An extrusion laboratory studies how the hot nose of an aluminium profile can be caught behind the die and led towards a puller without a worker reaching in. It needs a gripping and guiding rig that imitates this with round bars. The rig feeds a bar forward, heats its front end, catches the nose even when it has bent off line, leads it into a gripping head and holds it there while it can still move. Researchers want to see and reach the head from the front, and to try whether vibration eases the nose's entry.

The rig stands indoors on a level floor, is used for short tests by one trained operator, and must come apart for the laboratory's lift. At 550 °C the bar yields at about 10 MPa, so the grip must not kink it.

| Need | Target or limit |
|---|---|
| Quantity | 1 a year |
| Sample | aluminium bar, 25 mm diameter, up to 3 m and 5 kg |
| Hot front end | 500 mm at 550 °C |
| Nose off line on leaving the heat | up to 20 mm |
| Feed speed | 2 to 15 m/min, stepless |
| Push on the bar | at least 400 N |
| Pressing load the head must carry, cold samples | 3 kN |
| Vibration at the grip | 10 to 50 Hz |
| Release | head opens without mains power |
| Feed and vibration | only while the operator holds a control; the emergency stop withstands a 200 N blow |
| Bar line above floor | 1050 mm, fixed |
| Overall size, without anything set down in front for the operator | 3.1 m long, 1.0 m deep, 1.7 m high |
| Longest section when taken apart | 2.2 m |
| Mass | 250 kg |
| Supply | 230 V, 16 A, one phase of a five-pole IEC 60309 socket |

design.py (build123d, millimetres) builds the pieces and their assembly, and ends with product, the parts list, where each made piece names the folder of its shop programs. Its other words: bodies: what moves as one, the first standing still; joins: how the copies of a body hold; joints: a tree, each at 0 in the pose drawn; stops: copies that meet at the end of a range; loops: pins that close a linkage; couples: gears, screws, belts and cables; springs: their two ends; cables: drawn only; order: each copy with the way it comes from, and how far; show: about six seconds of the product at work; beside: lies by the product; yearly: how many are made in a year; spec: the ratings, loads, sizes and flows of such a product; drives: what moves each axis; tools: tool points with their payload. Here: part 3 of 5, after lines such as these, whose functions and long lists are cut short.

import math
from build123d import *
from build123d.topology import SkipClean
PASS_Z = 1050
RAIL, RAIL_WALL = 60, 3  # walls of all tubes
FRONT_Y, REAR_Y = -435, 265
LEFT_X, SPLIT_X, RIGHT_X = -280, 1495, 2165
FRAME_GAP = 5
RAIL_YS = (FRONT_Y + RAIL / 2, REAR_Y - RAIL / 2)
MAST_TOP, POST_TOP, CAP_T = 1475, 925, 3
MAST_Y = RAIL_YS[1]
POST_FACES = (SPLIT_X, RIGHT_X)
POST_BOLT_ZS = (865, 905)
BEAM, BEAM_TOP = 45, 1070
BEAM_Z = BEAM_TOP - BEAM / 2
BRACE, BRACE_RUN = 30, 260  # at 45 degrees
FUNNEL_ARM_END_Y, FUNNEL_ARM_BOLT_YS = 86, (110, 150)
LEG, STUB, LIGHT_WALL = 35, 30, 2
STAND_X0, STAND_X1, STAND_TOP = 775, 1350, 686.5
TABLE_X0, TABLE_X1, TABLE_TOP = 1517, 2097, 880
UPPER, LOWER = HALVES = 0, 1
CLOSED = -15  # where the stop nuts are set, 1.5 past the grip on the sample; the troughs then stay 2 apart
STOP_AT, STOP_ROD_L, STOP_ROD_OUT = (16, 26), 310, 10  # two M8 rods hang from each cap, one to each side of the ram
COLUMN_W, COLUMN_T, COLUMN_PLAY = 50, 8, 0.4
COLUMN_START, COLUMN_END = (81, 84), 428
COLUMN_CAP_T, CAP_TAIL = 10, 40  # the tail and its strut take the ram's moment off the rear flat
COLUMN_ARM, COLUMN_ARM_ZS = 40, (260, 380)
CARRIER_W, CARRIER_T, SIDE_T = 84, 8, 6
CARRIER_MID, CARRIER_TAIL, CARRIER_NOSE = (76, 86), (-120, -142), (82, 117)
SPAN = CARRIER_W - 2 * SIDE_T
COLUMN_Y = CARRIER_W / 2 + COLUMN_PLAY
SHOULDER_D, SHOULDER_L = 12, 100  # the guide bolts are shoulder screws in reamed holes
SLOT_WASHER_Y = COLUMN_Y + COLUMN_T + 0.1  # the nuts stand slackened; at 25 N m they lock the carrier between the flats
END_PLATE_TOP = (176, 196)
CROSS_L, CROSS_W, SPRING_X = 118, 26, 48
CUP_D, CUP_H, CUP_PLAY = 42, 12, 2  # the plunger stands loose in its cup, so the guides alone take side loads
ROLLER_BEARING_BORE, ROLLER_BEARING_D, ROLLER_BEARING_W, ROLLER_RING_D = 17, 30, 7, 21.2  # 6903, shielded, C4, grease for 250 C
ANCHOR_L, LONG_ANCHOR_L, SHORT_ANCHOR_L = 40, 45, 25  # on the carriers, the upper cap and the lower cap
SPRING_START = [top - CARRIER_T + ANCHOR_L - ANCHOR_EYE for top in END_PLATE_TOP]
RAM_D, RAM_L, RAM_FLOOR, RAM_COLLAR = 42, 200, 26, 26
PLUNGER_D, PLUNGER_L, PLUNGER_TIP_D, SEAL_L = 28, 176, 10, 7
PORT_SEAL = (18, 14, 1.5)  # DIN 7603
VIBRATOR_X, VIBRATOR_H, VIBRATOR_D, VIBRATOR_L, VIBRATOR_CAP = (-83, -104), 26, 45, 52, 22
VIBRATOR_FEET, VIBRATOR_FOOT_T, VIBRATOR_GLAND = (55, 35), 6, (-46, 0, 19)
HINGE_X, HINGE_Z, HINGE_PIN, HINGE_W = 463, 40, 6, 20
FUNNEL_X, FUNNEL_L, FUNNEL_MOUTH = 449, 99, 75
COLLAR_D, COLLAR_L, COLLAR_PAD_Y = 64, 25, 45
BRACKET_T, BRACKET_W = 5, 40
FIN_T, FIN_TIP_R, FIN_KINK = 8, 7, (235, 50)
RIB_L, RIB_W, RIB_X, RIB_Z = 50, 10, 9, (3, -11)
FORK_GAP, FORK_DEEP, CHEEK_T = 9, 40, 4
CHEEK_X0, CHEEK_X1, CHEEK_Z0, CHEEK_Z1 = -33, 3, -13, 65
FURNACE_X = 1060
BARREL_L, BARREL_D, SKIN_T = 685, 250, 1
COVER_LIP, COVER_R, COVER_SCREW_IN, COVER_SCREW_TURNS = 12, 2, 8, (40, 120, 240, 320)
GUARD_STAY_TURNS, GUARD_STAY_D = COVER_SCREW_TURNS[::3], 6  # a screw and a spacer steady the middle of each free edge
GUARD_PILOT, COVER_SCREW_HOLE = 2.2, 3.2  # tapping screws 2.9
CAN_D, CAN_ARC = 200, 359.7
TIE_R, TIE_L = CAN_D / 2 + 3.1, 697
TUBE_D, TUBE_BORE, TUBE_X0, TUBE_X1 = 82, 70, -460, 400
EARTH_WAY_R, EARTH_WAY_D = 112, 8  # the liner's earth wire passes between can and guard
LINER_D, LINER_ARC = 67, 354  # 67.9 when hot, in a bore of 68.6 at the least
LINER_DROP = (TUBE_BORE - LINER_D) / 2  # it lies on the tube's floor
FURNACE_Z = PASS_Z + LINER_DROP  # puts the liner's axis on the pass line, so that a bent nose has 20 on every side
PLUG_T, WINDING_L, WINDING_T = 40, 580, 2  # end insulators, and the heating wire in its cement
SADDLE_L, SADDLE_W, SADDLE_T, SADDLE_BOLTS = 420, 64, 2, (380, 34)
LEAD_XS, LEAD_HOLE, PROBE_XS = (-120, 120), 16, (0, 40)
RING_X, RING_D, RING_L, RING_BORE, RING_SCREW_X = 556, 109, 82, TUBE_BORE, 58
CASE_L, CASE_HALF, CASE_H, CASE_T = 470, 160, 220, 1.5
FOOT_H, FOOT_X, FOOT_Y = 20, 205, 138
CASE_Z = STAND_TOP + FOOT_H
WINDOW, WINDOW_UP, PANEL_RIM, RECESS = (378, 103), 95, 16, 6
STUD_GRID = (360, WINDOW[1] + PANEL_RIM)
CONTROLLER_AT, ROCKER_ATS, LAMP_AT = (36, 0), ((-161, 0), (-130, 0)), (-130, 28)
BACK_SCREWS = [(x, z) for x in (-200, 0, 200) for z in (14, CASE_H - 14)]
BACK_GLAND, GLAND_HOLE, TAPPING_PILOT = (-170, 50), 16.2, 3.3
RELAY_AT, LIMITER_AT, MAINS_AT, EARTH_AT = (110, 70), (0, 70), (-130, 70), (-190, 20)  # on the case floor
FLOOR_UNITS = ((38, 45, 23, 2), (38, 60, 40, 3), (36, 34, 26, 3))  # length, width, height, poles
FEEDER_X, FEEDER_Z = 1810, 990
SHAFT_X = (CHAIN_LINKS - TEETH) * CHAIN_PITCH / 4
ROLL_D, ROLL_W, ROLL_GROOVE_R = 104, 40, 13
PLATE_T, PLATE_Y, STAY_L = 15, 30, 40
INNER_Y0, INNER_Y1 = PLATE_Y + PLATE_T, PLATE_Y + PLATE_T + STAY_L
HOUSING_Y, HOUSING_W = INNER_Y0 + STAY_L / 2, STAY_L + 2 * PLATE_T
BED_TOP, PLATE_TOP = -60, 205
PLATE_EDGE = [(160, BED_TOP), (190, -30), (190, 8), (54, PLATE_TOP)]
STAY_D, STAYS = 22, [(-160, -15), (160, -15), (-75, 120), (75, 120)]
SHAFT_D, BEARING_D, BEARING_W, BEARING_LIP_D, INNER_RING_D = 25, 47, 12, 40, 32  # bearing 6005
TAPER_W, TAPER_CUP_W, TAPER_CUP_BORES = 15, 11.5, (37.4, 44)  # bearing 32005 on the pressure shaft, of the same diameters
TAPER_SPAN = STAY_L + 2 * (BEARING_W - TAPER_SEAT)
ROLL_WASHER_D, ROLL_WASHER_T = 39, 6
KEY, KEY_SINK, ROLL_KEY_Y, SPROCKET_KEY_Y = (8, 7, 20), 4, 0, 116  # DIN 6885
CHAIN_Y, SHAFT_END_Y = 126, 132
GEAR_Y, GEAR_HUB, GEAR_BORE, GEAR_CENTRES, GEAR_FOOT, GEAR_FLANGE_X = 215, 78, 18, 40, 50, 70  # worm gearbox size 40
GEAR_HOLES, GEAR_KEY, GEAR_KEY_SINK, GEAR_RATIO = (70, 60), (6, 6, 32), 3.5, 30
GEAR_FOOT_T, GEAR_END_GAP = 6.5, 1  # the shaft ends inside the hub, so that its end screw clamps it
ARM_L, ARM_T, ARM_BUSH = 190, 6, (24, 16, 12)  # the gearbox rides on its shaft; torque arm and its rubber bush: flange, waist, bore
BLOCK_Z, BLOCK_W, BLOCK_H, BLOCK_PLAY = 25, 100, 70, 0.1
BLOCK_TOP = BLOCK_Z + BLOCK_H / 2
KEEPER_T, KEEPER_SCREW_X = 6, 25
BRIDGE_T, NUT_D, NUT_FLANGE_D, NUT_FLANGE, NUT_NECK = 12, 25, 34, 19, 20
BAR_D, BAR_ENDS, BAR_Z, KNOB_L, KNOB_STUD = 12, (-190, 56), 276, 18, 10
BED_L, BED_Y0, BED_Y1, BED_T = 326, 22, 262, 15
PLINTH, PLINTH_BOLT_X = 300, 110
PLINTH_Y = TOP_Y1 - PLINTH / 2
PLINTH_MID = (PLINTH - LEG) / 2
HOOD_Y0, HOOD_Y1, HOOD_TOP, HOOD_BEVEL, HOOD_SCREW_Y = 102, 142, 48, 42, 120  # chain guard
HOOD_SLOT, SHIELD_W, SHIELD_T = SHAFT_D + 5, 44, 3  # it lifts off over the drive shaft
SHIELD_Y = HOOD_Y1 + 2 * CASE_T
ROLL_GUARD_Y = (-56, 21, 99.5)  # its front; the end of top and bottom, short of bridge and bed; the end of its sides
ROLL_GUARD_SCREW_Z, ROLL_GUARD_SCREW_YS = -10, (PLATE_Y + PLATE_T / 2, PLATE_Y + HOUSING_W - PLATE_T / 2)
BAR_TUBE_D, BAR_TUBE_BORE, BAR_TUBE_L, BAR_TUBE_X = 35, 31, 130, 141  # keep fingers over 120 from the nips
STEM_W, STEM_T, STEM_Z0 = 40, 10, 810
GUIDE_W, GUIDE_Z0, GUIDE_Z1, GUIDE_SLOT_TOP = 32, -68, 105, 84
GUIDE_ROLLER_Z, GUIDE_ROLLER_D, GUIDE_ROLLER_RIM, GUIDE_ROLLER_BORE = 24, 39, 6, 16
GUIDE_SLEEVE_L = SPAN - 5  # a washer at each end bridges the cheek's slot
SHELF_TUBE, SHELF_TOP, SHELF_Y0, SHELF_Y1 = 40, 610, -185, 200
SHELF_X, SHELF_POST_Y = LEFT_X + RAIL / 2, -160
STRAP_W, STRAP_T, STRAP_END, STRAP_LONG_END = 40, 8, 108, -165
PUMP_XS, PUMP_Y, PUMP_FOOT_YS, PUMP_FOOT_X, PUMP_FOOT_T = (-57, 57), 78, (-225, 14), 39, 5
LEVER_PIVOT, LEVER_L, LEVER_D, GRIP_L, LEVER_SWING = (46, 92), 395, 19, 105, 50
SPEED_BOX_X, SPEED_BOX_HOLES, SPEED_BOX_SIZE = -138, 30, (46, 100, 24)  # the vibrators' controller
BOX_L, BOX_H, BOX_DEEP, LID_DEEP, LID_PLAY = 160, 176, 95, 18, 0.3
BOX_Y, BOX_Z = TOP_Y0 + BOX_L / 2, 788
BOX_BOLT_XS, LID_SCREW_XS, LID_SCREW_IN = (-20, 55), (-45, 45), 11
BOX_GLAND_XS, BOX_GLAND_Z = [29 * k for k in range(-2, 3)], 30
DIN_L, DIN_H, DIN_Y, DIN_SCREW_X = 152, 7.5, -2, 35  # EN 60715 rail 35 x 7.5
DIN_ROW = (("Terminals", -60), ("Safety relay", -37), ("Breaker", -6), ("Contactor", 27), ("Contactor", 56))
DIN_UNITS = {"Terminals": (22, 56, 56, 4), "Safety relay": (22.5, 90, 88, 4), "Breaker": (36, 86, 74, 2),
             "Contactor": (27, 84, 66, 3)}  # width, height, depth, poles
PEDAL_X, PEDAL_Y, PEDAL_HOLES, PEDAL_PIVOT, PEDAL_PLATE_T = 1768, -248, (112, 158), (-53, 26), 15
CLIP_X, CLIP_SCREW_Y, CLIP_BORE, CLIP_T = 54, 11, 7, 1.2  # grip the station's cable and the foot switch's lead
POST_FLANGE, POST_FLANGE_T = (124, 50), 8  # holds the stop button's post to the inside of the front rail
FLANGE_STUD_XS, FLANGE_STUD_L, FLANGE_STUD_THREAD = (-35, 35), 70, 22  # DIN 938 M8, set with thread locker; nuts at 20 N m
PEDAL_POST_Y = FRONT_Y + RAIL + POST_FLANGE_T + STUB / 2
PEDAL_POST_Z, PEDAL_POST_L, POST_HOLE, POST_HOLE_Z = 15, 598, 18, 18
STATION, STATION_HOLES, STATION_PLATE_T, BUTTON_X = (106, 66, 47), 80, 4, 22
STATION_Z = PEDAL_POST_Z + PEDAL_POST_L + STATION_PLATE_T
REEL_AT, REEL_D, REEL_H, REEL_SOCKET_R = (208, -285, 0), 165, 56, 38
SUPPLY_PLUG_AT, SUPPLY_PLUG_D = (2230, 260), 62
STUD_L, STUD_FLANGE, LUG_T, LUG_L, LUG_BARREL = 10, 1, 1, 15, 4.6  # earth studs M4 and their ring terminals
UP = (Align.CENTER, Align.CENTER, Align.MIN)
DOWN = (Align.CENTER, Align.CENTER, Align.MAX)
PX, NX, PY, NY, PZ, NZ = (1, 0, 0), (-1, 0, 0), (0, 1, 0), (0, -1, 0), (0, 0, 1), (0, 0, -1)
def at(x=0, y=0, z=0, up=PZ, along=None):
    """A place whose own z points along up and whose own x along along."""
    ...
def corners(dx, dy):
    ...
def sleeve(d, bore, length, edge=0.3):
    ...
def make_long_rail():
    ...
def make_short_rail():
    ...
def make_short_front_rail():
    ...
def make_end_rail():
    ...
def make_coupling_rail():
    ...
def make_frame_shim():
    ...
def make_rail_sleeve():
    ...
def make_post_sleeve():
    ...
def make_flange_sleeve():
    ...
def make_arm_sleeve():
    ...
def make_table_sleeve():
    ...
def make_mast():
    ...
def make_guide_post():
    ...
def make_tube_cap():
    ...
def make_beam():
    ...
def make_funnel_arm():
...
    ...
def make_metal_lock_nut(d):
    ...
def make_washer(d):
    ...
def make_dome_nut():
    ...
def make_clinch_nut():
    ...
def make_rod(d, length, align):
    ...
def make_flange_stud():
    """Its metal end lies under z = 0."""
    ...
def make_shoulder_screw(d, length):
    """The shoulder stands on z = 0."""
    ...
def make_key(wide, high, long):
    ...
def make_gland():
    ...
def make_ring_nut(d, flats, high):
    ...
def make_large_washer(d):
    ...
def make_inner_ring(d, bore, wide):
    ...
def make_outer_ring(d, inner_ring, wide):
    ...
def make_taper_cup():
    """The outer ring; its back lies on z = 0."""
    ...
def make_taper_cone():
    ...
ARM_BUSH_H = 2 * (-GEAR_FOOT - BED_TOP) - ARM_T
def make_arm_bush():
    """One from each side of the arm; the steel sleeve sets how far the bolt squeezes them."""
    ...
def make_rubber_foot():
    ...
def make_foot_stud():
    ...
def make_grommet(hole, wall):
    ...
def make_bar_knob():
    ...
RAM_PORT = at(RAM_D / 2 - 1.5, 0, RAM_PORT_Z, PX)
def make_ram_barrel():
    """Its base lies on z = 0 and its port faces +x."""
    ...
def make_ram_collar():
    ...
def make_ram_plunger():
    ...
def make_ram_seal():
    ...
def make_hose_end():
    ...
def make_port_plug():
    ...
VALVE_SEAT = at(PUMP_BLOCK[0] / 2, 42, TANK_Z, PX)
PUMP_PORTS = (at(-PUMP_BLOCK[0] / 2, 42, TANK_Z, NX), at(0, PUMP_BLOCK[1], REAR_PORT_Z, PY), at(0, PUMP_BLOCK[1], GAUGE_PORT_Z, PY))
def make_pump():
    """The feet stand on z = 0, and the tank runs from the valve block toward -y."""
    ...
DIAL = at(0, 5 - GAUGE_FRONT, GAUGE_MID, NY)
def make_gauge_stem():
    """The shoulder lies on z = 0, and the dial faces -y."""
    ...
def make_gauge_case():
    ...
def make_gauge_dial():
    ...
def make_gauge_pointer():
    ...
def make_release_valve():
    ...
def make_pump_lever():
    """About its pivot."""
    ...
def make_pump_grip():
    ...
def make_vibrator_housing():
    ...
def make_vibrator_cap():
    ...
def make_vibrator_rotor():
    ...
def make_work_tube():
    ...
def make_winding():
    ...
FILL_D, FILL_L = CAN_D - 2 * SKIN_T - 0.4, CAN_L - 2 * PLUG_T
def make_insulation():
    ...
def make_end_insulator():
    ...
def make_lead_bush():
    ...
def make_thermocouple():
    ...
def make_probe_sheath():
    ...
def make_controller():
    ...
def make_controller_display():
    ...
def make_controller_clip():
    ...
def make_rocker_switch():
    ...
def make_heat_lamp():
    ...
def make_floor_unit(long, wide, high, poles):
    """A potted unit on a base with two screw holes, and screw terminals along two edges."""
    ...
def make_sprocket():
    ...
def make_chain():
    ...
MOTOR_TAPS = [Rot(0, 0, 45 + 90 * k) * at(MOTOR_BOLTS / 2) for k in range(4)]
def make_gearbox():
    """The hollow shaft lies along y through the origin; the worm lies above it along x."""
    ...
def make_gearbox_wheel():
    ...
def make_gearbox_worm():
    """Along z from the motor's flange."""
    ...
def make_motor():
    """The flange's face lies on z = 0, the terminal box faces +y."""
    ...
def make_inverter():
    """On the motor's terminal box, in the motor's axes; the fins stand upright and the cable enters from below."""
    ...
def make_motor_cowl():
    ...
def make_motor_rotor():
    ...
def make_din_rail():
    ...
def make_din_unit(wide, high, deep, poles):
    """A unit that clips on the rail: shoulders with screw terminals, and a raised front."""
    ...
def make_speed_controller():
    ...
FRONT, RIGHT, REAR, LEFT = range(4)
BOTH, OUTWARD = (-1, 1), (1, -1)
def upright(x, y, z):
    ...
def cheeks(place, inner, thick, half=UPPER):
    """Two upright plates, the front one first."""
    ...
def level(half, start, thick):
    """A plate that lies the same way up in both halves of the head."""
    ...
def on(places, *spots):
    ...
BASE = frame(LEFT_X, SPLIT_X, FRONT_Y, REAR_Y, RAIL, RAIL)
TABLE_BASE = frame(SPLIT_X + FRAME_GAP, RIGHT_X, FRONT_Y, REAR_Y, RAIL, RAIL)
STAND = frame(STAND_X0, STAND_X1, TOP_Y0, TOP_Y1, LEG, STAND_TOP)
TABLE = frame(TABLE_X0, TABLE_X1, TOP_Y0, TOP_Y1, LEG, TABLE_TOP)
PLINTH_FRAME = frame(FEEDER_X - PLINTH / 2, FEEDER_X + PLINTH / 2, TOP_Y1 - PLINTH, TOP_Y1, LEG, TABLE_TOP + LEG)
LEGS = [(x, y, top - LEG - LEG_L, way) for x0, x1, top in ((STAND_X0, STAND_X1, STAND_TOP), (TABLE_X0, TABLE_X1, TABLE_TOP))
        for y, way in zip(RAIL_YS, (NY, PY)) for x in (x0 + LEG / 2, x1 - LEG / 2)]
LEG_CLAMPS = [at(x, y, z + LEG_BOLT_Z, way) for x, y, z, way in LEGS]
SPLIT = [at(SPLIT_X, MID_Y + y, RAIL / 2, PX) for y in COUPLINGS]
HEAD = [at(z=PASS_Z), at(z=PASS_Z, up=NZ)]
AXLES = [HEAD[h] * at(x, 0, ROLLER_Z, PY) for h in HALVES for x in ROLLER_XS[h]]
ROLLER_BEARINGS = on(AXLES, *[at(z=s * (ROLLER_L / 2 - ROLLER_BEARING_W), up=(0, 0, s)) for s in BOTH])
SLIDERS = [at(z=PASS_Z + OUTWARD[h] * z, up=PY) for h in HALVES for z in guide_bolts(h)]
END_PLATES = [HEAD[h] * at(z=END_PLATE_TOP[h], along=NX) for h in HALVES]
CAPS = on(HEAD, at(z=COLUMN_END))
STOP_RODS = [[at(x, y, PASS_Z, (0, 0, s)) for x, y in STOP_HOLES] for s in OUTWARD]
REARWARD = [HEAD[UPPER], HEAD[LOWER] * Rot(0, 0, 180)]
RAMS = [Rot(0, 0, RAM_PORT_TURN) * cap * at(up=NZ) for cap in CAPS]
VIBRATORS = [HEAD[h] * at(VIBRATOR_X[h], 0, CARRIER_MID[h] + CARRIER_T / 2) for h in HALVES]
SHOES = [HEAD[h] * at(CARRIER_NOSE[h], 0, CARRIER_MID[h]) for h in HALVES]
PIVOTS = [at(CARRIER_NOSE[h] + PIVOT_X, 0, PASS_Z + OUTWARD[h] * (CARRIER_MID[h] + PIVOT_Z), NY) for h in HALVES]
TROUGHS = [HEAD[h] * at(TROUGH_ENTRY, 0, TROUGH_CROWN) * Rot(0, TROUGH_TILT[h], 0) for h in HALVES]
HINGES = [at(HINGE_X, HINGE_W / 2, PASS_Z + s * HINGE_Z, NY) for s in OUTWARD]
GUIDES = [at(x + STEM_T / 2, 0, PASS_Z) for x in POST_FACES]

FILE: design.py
GUIDE_AXLES = on(GUIDES, *[at(z=s * GUIDE_ROLLER_Z, up=NY) for s in OUTWARD])
STEM_BOLTS = [at(x, 0, z, PX) for x in POST_FACES for z in POST_BOLT_ZS]
ON_STEM, ON_POST = at(z=STEM_T + WASHERS[10][2]), at(z=-RAIL, up=NZ)

PUMPS = [at(SHELF_X + x, PUMP_Y, SHELF_TOP + STRAP_T) for x in PUMP_XS]
LEVERS = on(PUMPS, at(0, *LEVER_PIVOT))
STRAPS = [at(SHELF_X, PUMP_Y + y, SHELF_TOP) for y in PUMP_FOOT_YS]
PORTS = on(RAMS, RAM_PORT) + [pump * PUMP_PORTS[k] for ports in ((0, 1), (1, 0), (2, 2)) for pump, k in zip(PUMPS, ports)]
HOSE_ENDS, PORT_PLUGS, GAUGES = (on(ports, at(z=PORT_SEAL[2])) for ports in (PORTS[:4], PORTS[4:6], PORTS[6:]))
SPEED_BOX = STRAPS[1] * at(SPEED_BOX_X, 0, STRAP_T)

CASE = at(FURNACE_X, 0, CASE_Z)
FEET = [CASE * at(x, y) for x, y in corners(2 * FOOT_X, 2 * FOOT_Y)]
CASE_TOP = CASE * at(z=CASE_H)
PROBES = [CASE_TOP * at(x, up=NZ) for x in PROBE_XS]
SLOPE_FACE = CASE * Location(SLOPE_PLANE)
PANEL = SLOPE_FACE * at(z=-CASE_T - RECESS)
BARREL = at(FURNACE_X, 0, FURNACE_Z, PX, NZ)
TIES = [BARREL * Rot(0, 0, 45 + 90 * k) * at(TIE_R) for k in range(4)]
OUTLET = at(RING_X, 0, FURNACE_Z, PX)

FEEDER = at(FEEDER_X, 0, FEEDER_Z)
SPINDLE = FEEDER * at(y=HOUSING_Y)
SHAFTS = [FEEDER * at(x, 0, z, PY, key) for x, z, key in ((-SHAFT_X, 0, NX), (SHAFT_X, 0, PX), (0, BLOCK_Z, PZ))]
BEARINGS = on(SHAFTS[:2], at(z=INNER_Y0 - BEARING_W), at(z=INNER_Y1))
TAPERS = [SHAFTS[2] * at(z=HOUSING_Y + s * TAPER_SPAN / 2, up=(0, 0, s)) for s in BOTH]  # back to back
SPROCKETS = on(SHAFTS[:2], at(z=CHAIN_Y, up=NZ))
GEARBOX = FEEDER * at(-SHAFT_X, GEAR_Y)
MOTOR = GEARBOX * at(GEAR_FLANGE_X, 0, GEAR_CENTRES, NX, PZ)
ARM_POST = FEEDER * at(*ARM_EYE, BED_TOP)
END_WASHERS = [ARM_POST * at(z=ARM_BUSH_H), SHAFTS[0] * TAIL_END * at(z=GEAR_END_GAP)]
UNDER_BED = BED_TOP - BED_T
FEEDER_BOLTS = [at(FEEDER_X + x, PLINTH_Y + y, TABLE_TOP - LEG) for y, x in corners(2 * PLINTH_MID, 2 * PLINTH_BOLT_X)]

BOX = at(TABLE_X1, BOX_Y, BOX_Z, PX)
BOX_BOLTS = [BOX * at(x, BOX_BOLT_Y) for x in BOX_BOLT_XS]
DIN = BOX * at(0, DIN_Y, CASE_T)
GLANDS = [BOX * at(x, -BOX_H / 2, BOX_GLAND_Z, NY) for x in BOX_GLAND_XS] + [CASE * at(BACK_GLAND[0], CASE_HALF + CASE_T, BACK_GLAND[1], PY)]
PEDAL = at(PEDAL_X, PEDAL_Y, PEDAL_PLATE_T)
POST_FOOT = at(PEDAL_X, PEDAL_POST_Y, PEDAL_POST_Z + POST_HOLE_Z)
POST_SEAT = at(PEDAL_X, FRONT_Y + RAIL, RAIL / 2, PY)
FLANGE_STUDS = [POST_SEAT * at(x, up=NZ) for x in FLANGE_STUD_XS]
CLIPS = [POST_SEAT * at(s * CLIP_X, 0, POST_FLANGE_T) for s in BOTH]
DESK = at(PEDAL_X, PEDAL_POST_Y, STATION_Z)
STOP_BUTTON = DESK * at(-BUTTON_X, 0, STATION[2] + 4)
REEL, SUPPLY = at(*REEL_AT), at(*SUPPLY_PLUG_AT, SUPPLY_PLUG_D / 2, NY)
PLUGS = [REEL * at(s * REEL_SOCKET_R, 0, REEL_H) for s in BOTH]

BOX_LEG = at(TABLE_X1 - LEG / 2, RAIL_YS[0])
EARTH = {  # the piece that each earth stud is welded to, and its place; the wire leaves along x
    "box inside": ("Control box-1", BOX * at(-66, -74, CASE_T, along=PY)),
    "box outside": ("Control box-1", BOX * at(0, -30, 0, NZ, NX)),
    "leg top": ("Leg-6", BOX_LEG * at(0, LEG / 2, 700, PY, PZ)),
    "leg foot": ("Leg-6", BOX_LEG * at(0, LEG / 2, 440, PY, NZ)),
    "stub": ("Stub-6", BOX_LEG * at(0, STUB / 2, 310, PY, PZ)),
    "table base": ("Short rail-1", at(SPLIT_X + 70, REAR_Y, RAIL / 2, PY, NX)),
    "base": ("Long rail-2", at(SPLIT_X - 70, REAR_Y, RAIL / 2, PY)),
    "upper arm": ("Column arm-1", at(-COLUMN_W / 2, 100, PASS_Z + COLUMN_ARM_ZS[0], NX, NZ)),
    "lower arm": ("Column arm-3", at(-COLUMN_W / 2, 100, PASS_Z - COLUMN_ARM_ZS[0], NX, PZ)),
    "upper carrier": ("Upper carrier plate-1", HEAD[UPPER] * at(-38, 32, CARRIER_MID[UPPER] + CARRIER_T / 2, along=PY)),
    "lower carrier": ("Lower side plate-2", at(-45, CARRIER_W / 2, PASS_Z - CARRIER_MID[LOWER], PY, NZ)),
    "case": ("Case floor-1", CASE * at(*EARTH_AT, CASE_T, along=PY)),
    "floor": ("Case floor-1", CASE * at(-60, -60, CASE_T, along=NY)),
    "panel": ("Control panel-1", PANEL * at(-60, -30, -CASE_T, NZ, NY)),
    "hood": ("Case hood-1", CASE_TOP * at(SADDLE_L / 2 + 12)),
}
STUDS = [place for _, place in EARTH.values()]
LINER_STUD = at(FURNACE_X + TUBE_X1 + 5, LINER_D / 2, FURNACE_Z - LINER_DROP, PY, NZ)  # also stops the liner at the tube's end

PLACES = {
    "Long rail": [BASE[FRONT], BASE[REAR]],
    "Short rail": [TABLE_BASE[REAR]],
    "Short front rail": [TABLE_BASE[FRONT]],
    "End rail": [BASE[LEFT], TABLE_BASE[RIGHT]],
    "Coupling rail": [BASE[RIGHT], TABLE_BASE[LEFT]],
    "Rail sleeve": on(SPLIT, at(z=-RAIL)) + on(SPLIT, at(z=FRAME_GAP)),
    "Post sleeve": on(STEM_BOLTS, at(z=-RAIL)),
    "Flange sleeve": FLANGE_STUDS,
    "Arm sleeve": [at(HINGE_X, y, BEAM_TOP - BEAM) for y in FUNNEL_ARM_BOLT_YS],
    "Table sleeve": [*FEEDER_BOLTS, *on(BOX_BOLTS, at(z=-LEG)), *on(FEEDER_BOLTS, at(z=LEG)), *[at(FEEDER_X + x, y, TABLE_TOP) for x, y in PLINTH_SCREWS]],
    "Frame shim": SPLIT,
    "Coupling bolt": on(SPLIT, at(z=-RAIL, up=NZ)),
    "Coupling nut": on(SPLIT, at(z=FRAME_GAP + RAIL)),
    "Mast": [upright(0, MAST_Y, RAIL)],
    "Guide post": [upright(x - RAIL / 2, 0, RAIL) for x in POST_FACES],
    "Tube cap": [at(0, MAST_Y, MAST_TOP - CAP_T)] + [at(x - RAIL / 2, 0, POST_TOP - CAP_T) for x in POST_FACES],
    "Beam": [at(RAIL / 2, MAST_Y, BEAM_Z)],
    "Funnel arm": [at(HINGE_X, MAST_Y, BEAM_Z, along=NY)],
    "Brace": [at(RAIL / 2, MAST_Y, BEAM_TOP - BEAM - BRACE_RUN, NY, (1, 0, 1))],
    "Column arm": [at(0, COLUMN_Y + COLUMN_T, PASS_Z + s * z, along=PY) for s in OUTWARD for z in COLUMN_ARM_ZS],
    "Stub": [upright(x, y, RAIL) for x, y, _, _ in LEGS],
    "Leg": [upright(x, y, z) for x, y, z, _ in LEGS],
    "Leg nut": on(LEG_CLAMPS, at(z=LEG / 2)),
    "Leg bolt": on(LEG_CLAMPS, at(z=STUB / 2 + 25)),
    "Stand rail": [STAND[FRONT], STAND[REAR]],
    "Side rail": [STAND[LEFT], STAND[RIGHT], TABLE[LEFT]],
    "Stand bearer": [at(STAND_X0 + LEG, s * FOOT_Y, STAND_TOP - LEG / 2) for s in BOTH],
    "Table front rail": [TABLE[FRONT]],
    "Table rear rail": [TABLE[REAR]],
    "Table box rail": [TABLE[RIGHT]],
    "Table bearer": [at(TABLE_X0 + LEG, PLINTH_Y - PLINTH_MID, TABLE_TOP - LEG / 2)],
    "Shelf post": [upright(SHELF_X, SHELF_POST_Y, RAIL)],
    "Shelf tube": [at(SHELF_X, SHELF_Y0, SHELF_TOP - SHELF_TUBE / 2, along=PY)],
    "Front strap": STRAPS[:1],
    "Rear strap": STRAPS[1:],

    "Upper column": cheeks(HEAD[UPPER], COLUMN_Y, COLUMN_T),
    "Lower column": cheeks(HEAD[LOWER], COLUMN_Y, COLUMN_T, LOWER),
    "Column cap": [level(h, COLUMN_END, COLUMN_CAP_T) for h in HALVES],
    "Cap strut": on(REARWARD, at(y=COLUMN_Y + COLUMN_T + CAP_TAIL, up=NY)),
    "Upper carrier plate": [HEAD[UPPER] * at(z=CARRIER_MID[UPPER] - CARRIER_T / 2)],
    "Lower carrier plate": [HEAD[LOWER] * at(z=CARRIER_MID[LOWER] - CARRIER_T / 2)],
    "Upper side plate": cheeks(HEAD[UPPER], SPAN / 2, SIDE_T),
    "Lower side plate": cheeks(HEAD[LOWER], SPAN / 2, SIDE_T, LOWER),
    "End plate": [level(h, END_PLATE_TOP[h] - CARRIER_T, CARRIER_T) for h in HALVES],
    "Ram cup": END_PLATES,
    "Cup screw": on(END_PLATES, at(CUP_D / 2 - 0.5, 0, CUP_H / 2, PX)),
    "Stop rod": on(sum(STOP_RODS, []), at(z=COLUMN_END + COLUMN_CAP_T + STOP_ROD_OUT)),
    "Rod nut": on(sum(STOP_RODS, []), at(z=COLUMN_END + COLUMN_CAP_T)),
    "Stop nut": [rod * at(z=END_PLATE_TOP[h] - CARRIER_T + CLOSED, up=NZ) for h in HALVES for rod in STOP_RODS[h]],
    "Head roller": AXLES,
    "Roller inner ring": ROLLER_BEARINGS,
    "Roller outer ring": ROLLER_BEARINGS,
    "Roller sleeve": on(AXLES, at(up=NZ), at()),
    "Axle bolt": on(AXLES, at(z=CARRIER_W / 2)),
    "Axle washer": on(AXLES, at(z=-CARRIER_W / 2, up=NZ)),
    "Axle nut": on(AXLES, at(z=-CARRIER_W / 2 - WASHERS[12][2], up=NZ)),
    "Shoulder washer": on(SLIDERS, at(z=SLOT_WASHER_Y)),
    "Slot bolt": on(SLIDERS, at(z=SLOT_WASHER_Y + WASHERS[12][2] - SHOULDER_L)),
    "Slot washer": on(SLIDERS, at(z=-SLOT_WASHER_Y, up=NZ)),
    "Slot nut": on(SLIDERS, at(z=-SLOT_WASHER_Y - WASHERS[10][2], up=NZ)),
    "Spring anchor": on(END_PLATES, *[at(s * SPRING_X, 0, -CARRIER_T, NZ) for s in BOTH]),
    "Short spring anchor": [CAPS[LOWER] * at(s * SPRING_X, 0, COLUMN_CAP_T) for s in BOTH],
    "Long spring anchor": [CAPS[UPPER] * at(s * SPRING_X, 0, COLUMN_CAP_T) for s in BOTH],
    "Return spring": [HEAD[h] * at(s * SPRING_X, 0, SPRING_START[h]) for h in HALVES for s in BOTH],
    "Ram barrel": RAMS,
    "Ram collar": on(RAMS, at(z=RAM_L - RAM_COLLAR)),
    "Ram plunger": END_PLATES,
    "Ram seal": on(END_PLATES, at(z=PLUNGER_L)),
    "Ram washer": on(CAPS, at(z=COLUMN_CAP_T)),
    "Ram bolt": on(CAPS, at(z=COLUMN_CAP_T + WASHERS[12][2])),
    "Vibrator housing": VIBRATORS,
    "Vibrator cap": on(VIBRATORS, *[at(0, s * VIBRATOR_L / 2, VIBRATOR_H, (0, s, 0)) for s in BOTH]),
    "Vibrator rotor": on(VIBRATORS, at(z=VIBRATOR_H, up=PY)),
    "Vibrator bolt": on(VIBRATORS, *[at(x, y, VIBRATOR_FOOT_T) for x, y in corners(*VIBRATOR_FEET)]),
    "Vibrator nut": on(VIBRATORS, *[at(x, y, -CARRIER_T, NZ) for x, y in corners(*VIBRATOR_FEET)]),
    "Adjuster cheek": [p for h in HALVES for p in cheeks(SHOES[h], FORK_GAP / 2, CHEEK_T, h)],

    "Adjuster pad": on(SHOES, *[at(z=z) for z in PAD_ZS]),
    "Adjuster bridge": on(SHOES, at(z=CHEEK_Z1)),
    "Pivot sleeve": on(PIVOTS, at(z=-FORK_GAP / 2)),
    "Pivot washer": on(PIVOTS, *[at(z=s * (FORK_GAP / 2 + CHEEK_T), up=(0, 0, s)) for s in OUTWARD]),
    "Pivot bolt": on(PIVOTS, at(z=FORK_GAP / 2 + CHEEK_T + WASHERS[6][2])),
    "Pivot nut": on(PIVOTS, at(z=-FORK_GAP / 2 - CHEEK_T - WASHERS[6][2], up=NZ)),
    "Upper trough": TROUGHS[:1],
    "Lower trough": TROUGHS[1:],
    "Upper fin": [HEAD[UPPER] * at(y=FIN_T / 2, up=NY)],
    "Lower fin": [HEAD[LOWER] * at(y=FIN_T / 2, up=NY)],
    "Fin rib": [SHOES[h] * at(RIB_X, y, RIB_Z[h], PX) for h in HALVES for y in (-FIN_T / 2 - RIB_W, FIN_T / 2)],
    "Funnel": [at(FUNNEL_X, 0, PASS_Z, PX)],
    "Funnel collar": [at(HINGE_X - COLLAR_L / 2, 0, PASS_Z, PX)],
    "Hinge screw": HINGES,
    "Hinge nut": on(HINGES, at(up=NZ)),
    "Funnel bracket": [at(HINGE_X, 0, PASS_Z)],
    "Collar bolt": [at(HINGE_X, COLLAR_PAD_Y + BRACKET_T, PASS_Z, PY)],
    "Bracket bolt": [at(HINGE_X, y, BEAM_TOP + BRACKET_T) for y in FUNNEL_ARM_BOLT_YS],
    "Bracket nut": [at(HINGE_X, y, BEAM_TOP - BEAM, NZ) for y in FUNNEL_ARM_BOLT_YS],

    "Guide stem": [at(x, up=PX) for x in POST_FACES],
    "Guide cheek": [p for guide in GUIDES for p in cheeks(guide, SPAN / 2, SIDE_T)],
    "Guide tie": on(GUIDES, at(z=GUIDE_Z0), at(z=GUIDE_Z1 - SIDE_T)),
    "Guide roller": GUIDE_AXLES,
    "Axle sleeve": on(GUIDE_AXLES, at(z=-GUIDE_SLEEVE_L / 2)),
    "Sleeve washer": on(GUIDE_AXLES, *[at(z=s * GUIDE_SLEEVE_L / 2, up=(0, 0, s)) for s in BOTH]),
    "Guide washer": on(GUIDE_AXLES, *[at(z=s * CARRIER_W / 2, up=(0, 0, s)) for s in OUTWARD]),
    "Guide bolt": on(GUIDE_AXLES, at(z=CARRIER_W / 2 + LARGE_WASHERS[12][2])),
    "Guide nut": on(GUIDE_AXLES, at(z=-CARRIER_W / 2 - LARGE_WASHERS[12][2], up=NZ)),
    "Stem bolt": on(STEM_BOLTS[:2], ON_STEM) + on(STEM_BOLTS[2:], ON_POST),
    "Stem washer": on(STEM_BOLTS, at(z=STEM_T)),
    "Stem nut": on(STEM_BOLTS[:2], ON_POST) + on(STEM_BOLTS[2:], ON_STEM),  # away from the table

    "Pump": PUMPS,
    "Release valve": on(PUMPS, VALVE_SEAT),
    "Pump lever": LEVERS,
    "Pump grip": on(LEVERS, at(y=GRIP_L - LEVER_L, up=NY)),
    "Pump screw": [strap * at(x, 0, STRAP_T + PUMP_FOOT_T) for strap in STRAPS for x in PUMP_BOLT_XS],
    "Hose end": HOSE_ENDS,
    "Port plug": PORT_PLUGS,
    "Sealing ring": PORTS,
    "Gauge stem": GAUGES,
    "Gauge case": GAUGES,
    "Gauge dial": on(GAUGES, DIAL),
    "Gauge pointer": on(GAUGES, DIAL * at(z=0.7)),
    "Speed controller": [SPEED_BOX],
    "Speed controller screw": [STRAPS[1] * at(x, up=NZ) for x in SPEED_BOX_SCREW_XS],

    "Case hood": [CASE],
    "Case floor": [CASE],
    "Case end": [CASE * at(x, up=PX) for x in (-CASE_L / 2, CASE_L / 2 - CASE_T)],
    "Case back": [CASE * at(y=CASE_HALF + CASE_T, up=NY)],
    "Back screw": [CASE * at(x, CASE_HALF + CASE_T, z, PY) for x, z in BACK_SCREWS],
    "Rubber foot": FEET,
    "Foot stud": on(FEET, at(), at(z=-FOOT_H, up=NZ)),
    "Foot nut": on(FEET, at(z=CASE_T)),
    "Bearer washer": on(FEET, at(z=-FOOT_H - LIGHT_WALL, up=NZ)),
    "Bearer nut": on(FEET, at(z=-FOOT_H - LIGHT_WALL - WASHERS[6][2], up=NZ)),
    "Panel stud": [SLOPE_FACE * at(x, y, up=NZ) for x, y in corners(*STUD_GRID)],
    "Panel frame": [PANEL],
    "Control panel": [PANEL * at(z=-CASE_T)],
    "Panel nut": [PANEL * at(x, y, -CASE_T, NZ) for x, y in corners(*STUD_GRID)],
    "Controller": [PANEL * at(*CONTROLLER_AT)],
    "Controller display": [PANEL * at(*CONTROLLER_AT, 5)],
    "Controller clip": [PANEL * at(*CONTROLLER_AT, -CASE_T, NZ)],
    "Mains switch": [PANEL * at(*ROCKER_ATS[0])],
    "Rocker switch": [PANEL * at(*ROCKER_ATS[1])],
    "Heat lamp": [PANEL * at(*LAMP_AT)],
    "Lamp nut": [PANEL * at(*LAMP_AT, -CASE_T, NZ)],
    "Solid state relay": [CASE * at(*RELAY_AT, CASE_T)],
    "Temperature limiter": [CASE * at(*LIMITER_AT, CASE_T)],
    "Mains terminal": [CASE * at(*MAINS_AT, CASE_T)],
    "Unit screw": [CASE * at(x, y, CASE_T + 3) for x, y in UNIT_SCREWS],
    "Unit nut": [CASE * at(x, y, up=NZ) for x, y in UNIT_SCREWS],
    "Saddle": [CASE_TOP],
    "Clinch nut": [CASE_TOP * at(x, y, SADDLE_T) for x, y in CLINCH_NUTS],
    "Saddle washer": [CASE_TOP * at(x, y, -CASE_T, NZ) for x, y in corners(*SADDLE_BOLTS)],
    "Saddle bolt": [CASE_TOP * at(x, y, -CASE_T - WASHERS[6][2], NZ) for x, y in corners(*SADDLE_BOLTS)],
    "Thermocouple": PROBES,
    "Probe sheath": PROBES,
    "Lead bush": [CASE_TOP * at(x) for x in LEAD_XS],
    "Inner can": [BARREL],
    "Insulation": [BARREL],
    "End insulator": [BARREL * at(z=s * FILL_L / 2, up=(0, 0, s)) for s in BOTH],
    "Work tube": [BARREL * at(z=TUBE_X0)],
    "Winding": [BARREL * at(z=-WINDING_L / 2)],
    "Liner": [BARREL * at(LINER_DROP, along=NX)],
    "Guard": [BARREL],
    "End cover": [BARREL * at(z=s * BARREL_L / 2, up=(0, 0, -s)) for s in BOTH],
    "Cover grommet": [BARREL * at(0, EARTH_WAY_R, BARREL_L / 2)],
    "Guard screw": [BARREL * radial(turn, COVER_BORE / 2 + SKIN_T, s * (BARREL_L / 2 - COVER_SCREW_IN)) for turn in COVER_SCREW_TURNS for s in BOTH],
    "Guard stay": [BARREL * radial(turn, CAN_D / 2, 0) for turn in GUARD_STAY_TURNS],
    "Guard stay screw": [BARREL * radial(turn, BARREL_D / 2, 0) for turn in GUARD_STAY_TURNS],
    "Tie rod": on(TIES, at(z=TIE_L / 2)),
    "Dome nut": [tie * at(z=s * BARREL_L / 2, up=(0, 0, s)) for s in BOTH for tie in TIES],
    "Outlet ring": [OUTLET],
    "Ring screw": [OUTLET * radial(90 * k, TUBE_D / 2 + 16, RING_SCREW_X) for k in range(4)],

    "Plinth rail": [PLINTH_FRAME[FRONT], PLINTH_FRAME[REAR]],
    "Plinth side": [PLINTH_FRAME[LEFT], PLINTH_FRAME[RIGHT]],
    "Plinth screw": [at(FEEDER_X + x, y, TABLE_TOP, NZ) for x, y in PLINTH_SCREWS],
    "Table bolt": on(FEEDER_BOLTS, at(up=NZ)),
    "Table nut": on(FEEDER_BOLTS[:2], at(z=2 * LEG)),
    "Feeder bed": [FEEDER * at(z=UNDER_BED)],
    "Bed screw": [FEEDER * at(x, y, UNDER_BED, NZ) for x, y in BED_SCREWS],
    "Feeder plate": [FEEDER * at(0, PLATE_Y, 0, PY, NX), FEEDER * at(0, PLATE_Y + HOUSING_W, 0, NY)],
    "Feeder stay": [FEEDER * at(x, INNER_Y0, z, PY) for x, z in STAYS],
    "Stay screw": [SPINDLE * at(x, s * HOUSING_W / 2, z, (0, s, 0)) for s in BOTH for x, z in STAYS],
    "Feeder bridge": [SPINDLE * at(z=PLATE_TOP)],
    "Bridge screw": [SPINDLE * at(x, y, PLATE_TOP + BRIDGE_T) for x, y in BRIDGE_SCREWS],
    "Pressure nut": [SPINDLE * at(z=PLATE_TOP)],
    "Pressure screw": [SPINDLE],
    "Tommy bar": [SPINDLE * at(BAR_ENDS[0], 0, BAR_Z, PX)],
    "Bar knob": [SPINDLE * at(x, 0, BAR_Z, way) for x, way in zip(BAR_ENDS, (NX, PX))],
    "Slide block": [SPINDLE * at(z=BLOCK_Z, up=NY)],
    "Keeper": [SPINDLE * at(z=BLOCK_TOP)],
    "Keeper screw": [SPINDLE * at(s * KEEPER_SCREW_X, 0, BLOCK_TOP + KEEPER_T) for s in BOTH],
    "Drive shaft": SHAFTS[:1],
    "Driven shaft": SHAFTS[1:2],
    "Pressure shaft": SHAFTS[2:],
    "Inner ring": BEARINGS,
    "Outer ring": BEARINGS,
    "Taper cup": TAPERS,
    "Taper cone": TAPERS,
    "Grease disc": on(TAPERS, at(z=TAPER_W)),
    "Bearing spacer": [SHAFTS[2] * at(z=HOUSING_Y - TAPER_SPAN / 2)],
    "Roll spacer": on(SHAFTS, at(z=ROLL_W / 2)),
    "Roll key": on(SHAFTS, at(ROLL_KEYWAY[1], 0, ROLL_KEY_Y, PX, PZ)),
    "Roll hub": SHAFTS,
    "Feed roll": SHAFTS,
    "Roll washer": on(SHAFTS, at(z=-ROLL_W / 2, up=NZ)),
    "Roll nut": on(SHAFTS, at(z=-ROLL_W / 2 - ROLL_WASHER_T, up=NZ)),
    "Sprocket key": on(SHAFTS[:2], at(SPROCKET_KEYWAY[1], 0, SPROCKET_KEY_Y, PX, PZ)),
    "Sprocket": SPROCKETS,
    "Sprocket screw": on(SPROCKETS, at(SPROCKET_KEYWAY[1] + KEY[1] + 8, 0, 14, PX)),
    "Chain": [FEEDER * at(y=CHAIN_Y, up=PY)],
    "Chain guard": [FEEDER],
    "Chain guard back": [FEEDER * at(y=HOOD_Y1 + CASE_T, up=NY)],
    "Chain guard front": [FEEDER * at(y=HOOD_Y0 + CASE_T, up=NY)],
    "Chain guard lip": [FEEDER * at(y=HOOD_Y0 + CASE_T, up=NY)],
    "Roll guard": [FEEDER],
    "Roll guard front": [FEEDER * at(y=ROLL_GUARD_Y[0], up=NY)],
    "Roll guard tube": [FEEDER * at(s * BAR_TUBE_X, 0, PASS_Z - FEEDER_Z, (s, 0, 0)) for s in BOTH],
    "Roll guard screw": [FEEDER * at(s * (PLATE_EDGE[1][0] + CASE_T), y, ROLL_GUARD_SCREW_Z, (s, 0, 0)) for y in ROLL_GUARD_SCREW_YS for s in BOTH],
    "Slot shield": [FEEDER * at(-SHAFT_X, SHIELD_Y + SHIELD_T, 0, NY)],
    "Chain guard screw": [FEEDER * at(s * (BED_L / 2 + CASE_T), HOOD_SCREW_Y, BED_TOP - BED_T / 2, (s, 0, 0)) for s in BOTH],
    "Gearbox key": [SHAFTS[0] * at(GEAR_KEYWAY[1], 0, GEAR_Y, PX, PZ)],
    "Torque arm": [GEARBOX * at(z=-GEAR_FOOT - ARM_T)],
    "Arm bush": [ARM_POST * at(z=ARM_BUSH_H / 2, up=way) for way in (NZ, PZ)],
    "Arm bush sleeve": [ARM_POST],
    "End washer": END_WASHERS,
    "Arm bolt": [END_WASHERS[0] * at(z=LARGE_WASHERS[8][2])],
    "Shaft end bolt": [END_WASHERS[1] * at(z=LARGE_WASHERS[8][2])],
    "Gearbox": [GEARBOX],
    "Gearbox wheel": [SHAFTS[0] * at(z=GEAR_Y)],
    "Gearbox worm": [MOTOR],
    "Gearbox screw": [GEARBOX * at(x, y, GEAR_FOOT_T - GEAR_FOOT) for x, y in corners(*GEAR_HOLES)],
    "Motor": [MOTOR],
    "Motor cowl": [MOTOR],
    "Motor rotor": [MOTOR],
    "Inverter": [MOTOR],
    "Motor bolt": [MOTOR * tap * at(z=7) for tap in MOTOR_TAPS],

    "Control box": [BOX],
    "Box bolt": on(BOX_BOLTS, at(z=CASE_T)),
    "Box nut": on(BOX_BOLTS, at(z=-LEG, up=NZ)),
    "Control box lid": [BOX * at(z=LID_Z, up=NZ)],
    "Lid screw": [BOX * at(x, s * LID_H / 2, LID_SCREW_Z, (0, s, 0)) for s in BOTH for x in LID_SCREW_XS],
    "Gland": GLANDS,
    "Gland nut": on(GLANDS, at(z=-CASE_T, up=NZ)),
    "DIN rail": [DIN],
    "Rail screw": [DIN * at(s * DIN_SCREW_X, 0, 1) for s in BOTH],
    "Rail nut": [DIN * at(s * DIN_SCREW_X, 0, -CASE_T, NZ) for s in BOTH],
    **{unit: [DIN * at(x) for name, x in DIN_ROW if name == unit] for unit in DIN_UNITS},
    "Pedal plate": [at(PEDAL_X, PEDAL_Y)],
    "Pedal post": [upright(PEDAL_X, PEDAL_POST_Y, PEDAL_POST_Z)],
    "Post flange": [POST_SEAT],
    "Flange stud": FLANGE_STUDS,
    "Post nut": on(FLANGE_STUDS, at(z=RAIL)),
    "Grommet": [POST_FOOT * at(s * STUB / 2, up=(s, 0, 0)) for s in BOTH],
    "Station plate": [DESK * at(z=-STATION_PLATE_T)],
    "Foot switch": [PEDAL],
    "Pedal": [PEDAL],
    "Foot switch screw": [PEDAL * at(x, y, 3) for x, y in corners(*PEDAL_HOLES)],
    "Cable clip": CLIPS,
    "Clip screw": on(CLIPS, at(0, CLIP_SCREW_Y, 2 * CLIP_T)),
    "Station base": [DESK],
    "Station lid": [DESK],
    "Stop button": [STOP_BUTTON],
    "Selector": [STOP_BUTTON * at(2 * BUTTON_X)],
    "Station screw": [DESK * at(s * STATION_HOLES / 2, 0, -STATION_PLATE_T, NZ) for s in BOTH],
    "Cable reel": [REEL],
    "Reel hub": [REEL * at(z=REEL_H)],
    "Mains plug": PLUGS,
    "Supply plug": [SUPPLY],
    "Supply plug grip": [SUPPLY],

    "Earth stud": STUDS,
    "Liner stud": [LINER_STUD],
    "Earth lug": on(STUDS + [LINER_STUD], at(z=STUD_FLANGE)),
    "Earth nut": on(STUDS + [LINER_STUD], at(z=STUD_FLANGE + LUG_T)),
}


def placed(name, piece):
    return [place * piece for place in PLACES[name]]


if __name__ == "__main__":
    assembly = Compound(children=[
        *placed("Long rail", make_long_rail()),  # Long rail
        *placed("Short rail", make_short_rail()),  # Short rail
        *placed("Short front rail", make_short_front_rail()),  # Short front rail
        *placed("End rail", make_end_rail()),  # End rail
        *placed("Coupling rail", make_coupling_rail()),  # Coupling rail
        *placed("Rail sleeve", make_rail_sleeve()),  # Rail sleeve
        *placed("Post sleeve", make_post_sleeve()),  # Post sleeve
        *placed("Flange sleeve", make_flange_sleeve()),  # Flange sleeve
        *placed("Arm sleeve", make_arm_sleeve()),  # Arm sleeve
        *placed("Table sleeve", make_table_sleeve()),  # Table sleeve
        *placed("Frame shim", make_frame_shim()),  # Frame shim
        *placed("Coupling bolt", make_hex_bolt(12, 140)),  # Coupling bolt
        *placed("Coupling nut", make_nut(12)),  # Coupling nut
        *placed("Mast", make_mast()),  # Mast
        *placed("Guide post", make_guide_post()),  # Guide post
        *placed("Tube cap", make_tube_cap()),  # Tube cap
        *placed("Beam", make_beam()),  # Beam
        *placed("Funnel arm", make_funnel_arm()),  # Funnel arm
        *placed("Brace", make_brace()),  # Brace
        *placed("Column arm", make_column_arm()),  # Column arm
        *placed("Stub", make_stub()),  # Stub
        *placed("Leg", make_leg()),  # Leg
        *placed("Leg nut", make_ring_nut(16, 24, 13)),  # Leg nut
        *placed("Leg bolt", make_hex_bolt(16, 25)),  # Leg bolt
        *placed("Stand rail", make_stand_rail()),  # Stand rail
        *placed("Side rail", make_side_rail()),  # Side rail
        *placed("Stand bearer", make_stand_bearer()),  # Stand bearer
        *placed("Table front rail", make_table_front_rail()),  # Table front rail
        *placed("Table rear rail", make_table_rear_rail()),  # Table rear rail
        *placed("Table box rail", make_table_box_rail()),  # Table box rail
        *placed("Table bearer", make_table_bearer()),  # Table bearer
        *placed("Shelf post", make_shelf_post()),  # Shelf post
        *placed("Shelf tube", make_shelf_tube()),  # Shelf tube
        *placed("Front strap", make_front_strap()),  # Front strap
        *placed("Rear strap", make_rear_strap()),  # Rear strap
        *placed("Upper column", make_upper_column()),  # Upper column
        *placed("Lower column", make_lower_column()),  # Lower column
        *placed("Column cap", make_column_cap()),  # Column cap
        *placed("Cap strut", make_cap_strut()),  # Cap strut
        *placed("Upper carrier plate", make_upper_carrier_plate()),  # Upper carrier plate
        *placed("Lower carrier plate", make_lower_carrier_plate()),  # Lower carrier plate
        *placed("Upper side plate", make_upper_side_plate()),  # Upper side plate
        *placed("Lower side plate", make_lower_side_plate()),  # Lower side plate
        *placed("End plate", make_end_plate()),  # End plate
        *placed("Ram cup", make_ram_cup()),  # Ram cup
        *placed("Cup screw", make_set_screw(5, 8)),  # Cup screw
        *placed("Stop rod", make_rod(8, STOP_ROD_L, DOWN)),  # Stop rod
        *placed("Rod nut", make_nut(8)),  # Rod nut
        *placed("Stop nut", make_nut(8, locking=True)),  # Stop nut
        *placed("Head roller", make_head_roller()),  # Head roller
        *placed("Roller inner ring", make_inner_ring(ROLLER_RING_D, ROLLER_BEARING_BORE, ROLLER_BEARING_W)),  # Roller inner ring
        *placed("Roller outer ring", make_outer_ring(ROLLER_BEARING_D, ROLLER_RING_D, ROLLER_BEARING_W)),  # Roller outer ring
        *placed("Roller sleeve", make_roller_sleeve()),  # Roller sleeve
        *placed("Axle bolt", make_cap_screw(12, 110)),  # Axle bolt
        *placed("Axle washer", make_washer(12)),  # Axle washer
        *placed("Axle nut", make_metal_lock_nut(12)),  # Axle nut
        *placed("Shoulder washer", make_washer(12)),  # Shoulder washer
        *placed("Slot washer", make_washer(10)),  # Slot washer
        *placed("Slot bolt", make_shoulder_screw(SHOULDER_D, SHOULDER_L)),  # Slot bolt
        *placed("Slot nut", make_metal_lock_nut(10)),  # Slot nut
        *placed("Spring anchor", make_spring_anchor(ANCHOR_L)),  # Spring anchor
        *placed("Short spring anchor", make_spring_anchor(SHORT_ANCHOR_L)),  # Short spring anchor
        *placed("Long spring anchor", make_spring_anchor(LONG_ANCHOR_L)),  # Long spring anchor
        *placed("Return spring", make_return_spring()),  # Return spring
        *placed("Ram barrel", make_ram_barrel()),  # Ram barrel
        *placed("Ram collar", make_ram_collar()),  # Ram collar
        *placed("Ram plunger", make_ram_plunger()),  # Ram plunger
        *placed("Ram seal", make_ram_seal()),  # Ram seal
        *placed("Ram washer", make_washer(12)),  # Ram washer
        *placed("Ram bolt", make_hex_bolt(12, 25)),  # Ram bolt
        *placed("Vibrator housing", make_vibrator_housing()),  # Vibrator housing
        *placed("Vibrator cap", make_vibrator_cap()),  # Vibrator cap
        *placed("Vibrator rotor", make_vibrator_rotor()),  # Vibrator rotor
        *placed("Vibrator bolt", make_hex_bolt(5, 25)),  # Vibrator bolt
        *placed("Vibrator nut", make_nut(5, locking=True)),  # Vibrator nut
        *placed("Adjuster cheek", make_adjuster_cheek()),  # Adjuster cheek
        *placed("Adjuster pad", make_adjuster_pad()),  # Adjuster pad
        *placed("Adjuster bridge", make_adjuster_bridge()),  # Adjuster bridge
        *placed("Pivot sleeve", make_pivot_sleeve()),  # Pivot sleeve
        *placed("Pivot washer", make_washer(6)),  # Pivot washer
        *placed("Pivot bolt", make_hex_bolt(6, 30)),  # Pivot bolt
        *placed("Pivot nut", make_nut(6, locking=True)),  # Pivot nut
        *placed("Upper trough", make_upper_trough()),  # Upper trough
        *placed("Lower trough", make_lower_trough()),  # Lower trough
        *placed("Upper fin", make_upper_fin()),  # Upper fin
        *placed("Lower fin", make_lower_fin()),  # Lower fin
        *placed("Fin rib", make_fin_rib()),  # Fin rib
        *placed("Funnel", make_funnel()),  # Funnel
        *placed("Funnel collar", make_funnel_collar()),  # Funnel collar
        *placed("Hinge screw", make_shoulder_screw(HINGE_PIN, HINGE_W)),  # Hinge screw
        *placed("Hinge nut", make_metal_lock_nut(5)),  # Hinge nut
        *placed("Funnel bracket", make_funnel_bracket()),  # Funnel bracket
        *placed("Collar bolt", make_hex_bolt(10, 20)),  # Collar bolt
        *placed("Bracket bolt", make_hex_bolt(8, 65)),  # Bracket bolt
        *placed("Bracket nut", make_nut(8, locking=True)),  # Bracket nut
        *placed("Guide stem", make_guide_stem()),  # Guide stem
        *placed("Guide cheek", make_guide_cheek()),  # Guide cheek
        *placed("Guide tie", make_guide_tie()),  # Guide tie
        *placed("Guide roller", make_guide_roller()),  # Guide roller
        *placed("Axle sleeve", make_axle_sleeve()),  # Axle sleeve
        *placed("Sleeve washer", make_washer(12)),  # Sleeve washer
        *placed("Guide washer", make_large_washer(12)),  # Guide washer
        *placed("Guide bolt", make_hex_bolt(12, 110)),  # Guide bolt
        *placed("Guide nut", make_metal_lock_nut(12)),  # Guide nut
        *placed("Stem bolt", make_hex_bolt(10, 90)),  # Stem bolt
        *placed("Stem washer", make_washer(10)),  # Stem washer
        *placed("Stem nut", make_nut(10)),  # Stem nut
        *placed("Pump", make_pump()),  # Pump
        *placed("Release valve", make_release_valve()),  # Release valve
        *placed("Pump lever", make_pump_lever()),  # Pump lever
        *placed("Pump grip", make_pump_grip()),  # Pump grip
        *placed("Pump screw", make_cap_screw(6, 12)),  # Pump screw
        *placed("Hose end", make_hose_end()),  # Hose end
        *placed("Port plug", make_port_plug()),  # Port plug
        *placed("Sealing ring", sleeve(*PORT_SEAL, 0)),  # Sealing ring
        *placed("Gauge stem", make_gauge_stem()),  # Gauge stem
        *placed("Gauge case", make_gauge_case()),  # Gauge case
        *placed("Gauge dial", make_gauge_dial()),  # Gauge dial
        *placed("Gauge pointer", make_gauge_pointer()),  # Gauge pointer
        *placed("Speed controller", make_speed_controller()),  # Speed controller
        *placed("Speed controller screw", make_cap_screw(6, 16)),  # Speed controller screw
        *placed("Case hood", make_case_hood()),  # Case hood
        *placed("Case floor", make_case_floor()),  # Case floor
        *placed("Case end", make_case_end()),  # Case end
        *placed("Case back", make_case_back()),  # Case back
        *placed("Back screw", make_tapping_screw(4.2)),  # Back screw
        *placed("Rubber foot", make_rubber_foot()),  # Rubber foot
        *placed("Foot stud", make_foot_stud()),  # Foot stud
        *placed("Foot nut", make_nut(6)),  # Foot nut
        *placed("Bearer washer", make_washer(6)),  # Bearer washer
        *placed("Bearer nut", make_nut(6)),  # Bearer nut
        *placed("Panel stud", make_rod(4, 15, UP)),  # Panel stud
        *placed("Panel frame", make_panel_frame()),  # Panel frame
        *placed("Control panel", make_control_panel()),  # Control panel
        *placed("Panel nut", make_nut(4)),  # Panel nut
        *placed("Controller", make_controller()),  # Controller
        *placed("Controller display", make_controller_display()),  # Controller display
        *placed("Controller clip", make_controller_clip()),  # Controller clip
        *placed("Mains switch", make_rocker_switch()),  # Mains switch
        *placed("Rocker switch", make_rocker_switch()),  # Rocker switch
        *placed("Heat lamp", make_heat_lamp()),  # Heat lamp
        *placed("Lamp nut", make_ring_nut(10, 14, 3)),  # Lamp nut
        *placed("Solid state relay", make_floor_unit(*FLOOR_UNITS[0])),  # Solid state relay
        *placed("Temperature limiter", make_floor_unit(*FLOOR_UNITS[1])),  # Temperature limiter
        *placed("Mains terminal", make_floor_unit(*FLOOR_UNITS[2])),  # Mains terminal
        *placed("Unit screw", make_cap_screw(4, 10)),  # Unit screw
        *placed("Unit nut", make_nut(4)),  # Unit nut
        *placed("Saddle", make_saddle()),  # Saddle
        *placed("Clinch nut", make_clinch_nut()),  # Clinch nut
        *placed("Saddle washer", make_washer(6)),  # Saddle washer
        *placed("Saddle bolt", make_hex_bolt(6, 12)),  # Saddle bolt
        *placed("Thermocouple", make_thermocouple()),  # Thermocouple
        *placed("Probe sheath", make_probe_sheath()),  # Probe sheath
        *placed("Lead bush", make_lead_bush()),  # Lead bush
        *placed("Inner can", make_inner_can()),  # Inner can
        *placed("Insulation", make_insulation()),  # Insulation
        *placed("End insulator", make_end_insulator()),  # End insulator
        *placed("Work tube", make_work_tube()),  # Work tube
        *placed("Winding", make_winding()),  # Winding
        *placed("Liner", make_liner()),  # Liner
        *placed("Guard", make_guard()),  # Guard
        *placed("End cover", make_end_cover()),  # End cover
        *placed("Cover grommet", make_grommet(EARTH_WAY_D, SKIN_T)),  # Cover grommet
        *placed("Guard screw", make_tapping_screw(2.9)),  # Guard screw
        *placed("Guard stay", sleeve(GUARD_STAY_D, COVER_SCREW_HOLE, GUARD_STAY_L)),  # Guard stay
        *placed("Guard stay screw", make_tapping_screw(2.9, 32)),  # Guard stay screw
        *placed("Tie rod", make_rod(6, TIE_L, DOWN)),  # Tie rod
        *placed("Dome nut", make_dome_nut()),  # Dome nut
        *placed("Outlet ring", make_outlet_ring()),  # Outlet ring
        *placed("Ring screw", make_set_screw(10, 16)),  # Ring screw
        *placed("Plinth rail", make_plinth_rail()),  # Plinth rail

        *placed("Plinth side", make_plinth_side()),  # Plinth side
        *placed("Plinth screw", make_hex_bolt(8, 45)),  # Plinth screw
        *placed("Table bolt", make_hex_bolt(8, 80)),  # Table bolt
        *placed("Table nut", make_nut(8)),  # Table nut
        *placed("Feeder bed", make_feeder_bed()),  # Feeder bed
        *placed("Bed screw", make_countersunk_screw(8, 30)),  # Bed screw
        *placed("Feeder plate", make_feeder_plate()),  # Feeder plate
        *placed("Feeder stay", make_feeder_stay()),  # Feeder stay
        *placed("Stay screw", make_countersunk_screw(8, 30)),  # Stay screw
        *placed("Feeder bridge", make_feeder_bridge()),  # Feeder bridge
        *placed("Bridge screw", make_hex_bolt(8, 25)),  # Bridge screw
        *placed("Pressure nut", make_pressure_nut()),  # Pressure nut
        *placed("Pressure screw", make_pressure_screw()),  # Pressure screw
        *placed("Tommy bar", make_tommy_bar()),  # Tommy bar
        *placed("Bar knob", make_bar_knob()),  # Bar knob
        *placed("Slide block", make_slide_block()),  # Slide block
        *placed("Keeper", make_keeper()),  # Keeper
        *placed("Keeper screw", make_cap_screw(6, 16)),  # Keeper screw
        *placed("Drive shaft", make_drive_shaft()),  # Drive shaft
        *placed("Driven shaft", make_driven_shaft()),  # Driven shaft
        *placed("Pressure shaft", make_pressure_shaft()),  # Pressure shaft
        *placed("Inner ring", make_inner_ring(INNER_RING_D, SHAFT_D, BEARING_W)),  # Inner ring
        *placed("Outer ring", make_outer_ring(BEARING_D, INNER_RING_D, BEARING_W)),  # Outer ring
        *placed("Taper cup", make_taper_cup()),  # Taper cup
        *placed("Taper cone", make_taper_cone()),  # Taper cone
        *placed("Grease disc", make_grease_disc()),  # Grease disc
        *placed("Bearing spacer", make_bearing_spacer()),  # Bearing spacer
        *placed("Roll spacer", make_roll_spacer()),  # Roll spacer
        *placed("Roll key", make_key(*KEY)),  # Roll key
        *placed("Roll hub", make_roll_hub()),  # Roll hub
        *placed("Feed roll", make_feed_roll()),  # Feed roll
        *placed("Roll washer", make_roll_washer()),  # Roll washer
        *placed("Roll nut", make_nut(16, locking=True)),  # Roll nut
        *placed("Sprocket key", make_key(*KEY)),  # Sprocket key
        *placed("Sprocket", make_sprocket()),  # Sprocket
        *placed("Sprocket screw", make_set_screw(6, 8)),  # Sprocket screw
        *placed("Chain", make_chain()),  # Chain
        *placed("Chain guard", make_chain_guard()),  # Chain guard
        *placed("Chain guard back", make_chain_guard_back()),  # Chain guard back
        *placed("Chain guard front", make_chain_guard_front()),  # Chain guard front
        *placed("Chain guard lip", make_chain_guard_lip()),  # Chain guard lip
        *placed("Roll guard", make_roll_guard()),  # Roll guard
        *placed("Roll guard front", make_roll_guard_front()),  # Roll guard front
        *placed("Roll guard tube", make_roll_guard_tube()),  # Roll guard tube
        *placed("Roll guard screw", make_cap_screw(6, 12)),  # Roll guard screw
        *placed("Slot shield", make_slot_shield()),  # Slot shield
        *placed("Chain guard screw", make_cap_screw(6, 12)),  # Chain guard screw
        *placed("Gearbox key", make_key(*GEAR_KEY)),  # Gearbox key
        *placed("Torque arm", make_torque_arm()),  # Torque arm
        *placed("Arm bush", make_arm_bush()),  # Arm bush
        *placed("Arm bush sleeve", sleeve(ARM_BUSH[2], LARGE_WASHERS[8][1], ARM_BUSH_H, 0)),  # Arm bush sleeve
        *placed("End washer", make_large_washer(8)),  # End washer
        *placed("Arm bolt", make_hex_bolt(8, 30)),  # Arm bolt
        *placed("Shaft end bolt", make_hex_bolt(8, 20)),  # Shaft end bolt
        *placed("Gearbox", make_gearbox()),  # Gearbox
        *placed("Gearbox wheel", make_gearbox_wheel()),  # Gearbox wheel
        *placed("Gearbox worm", make_gearbox_worm()),  # Gearbox worm
        *placed("Gearbox screw", make_cap_screw(6, 12)),  # Gearbox screw
        *placed("Motor", make_motor()),  # Motor
        *placed("Motor cowl", make_motor_cowl()),  # Motor cowl
        *placed("Motor rotor", make_motor_rotor()),  # Motor rotor
        *placed("Inverter", make_inverter()),  # Inverter
        *placed("Motor bolt", make_hex_bolt(6, 16)),  # Motor bolt
        *placed("Control box", make_control_box()),  # Control box
        *placed("Box bolt", make_cap_screw(8, 45)),  # Box bolt
        *placed("Box nut", make_nut(8)),  # Box nut
        *placed("Control box lid", make_control_box_lid()),  # Control box lid
        *placed("Lid screw", make_tapping_screw(4.2)),  # Lid screw
        *placed("Gland", make_gland()),  # Gland
        *placed("Gland nut", make_ring_nut(16, 22, 5)),  # Gland nut
        *placed("DIN rail", make_din_rail()),  # DIN rail
        *placed("Rail screw", make_cap_screw(4, 10)),  # Rail screw
        *placed("Rail nut", make_nut(4)),  # Rail nut
        *placed("Terminals", make_din_unit(*DIN_UNITS["Terminals"])),  # Terminals
        *placed("Safety relay", make_din_unit(*DIN_UNITS["Safety relay"])),  # Safety relay
        *placed("Breaker", make_din_unit(*DIN_UNITS["Breaker"])),  # Breaker
        *placed("Contactor", make_din_unit(*DIN_UNITS["Contactor"])),  # Contactor
        *placed("Pedal plate", make_pedal_plate()),  # Pedal plate
        *placed("Pedal post", make_pedal_post()),  # Pedal post
        *placed("Post flange", make_post_flange()),  # Post flange
        *placed("Flange stud", make_flange_stud()),  # Flange stud
        *placed("Post nut", make_nut(8, locking=True)),  # Post nut
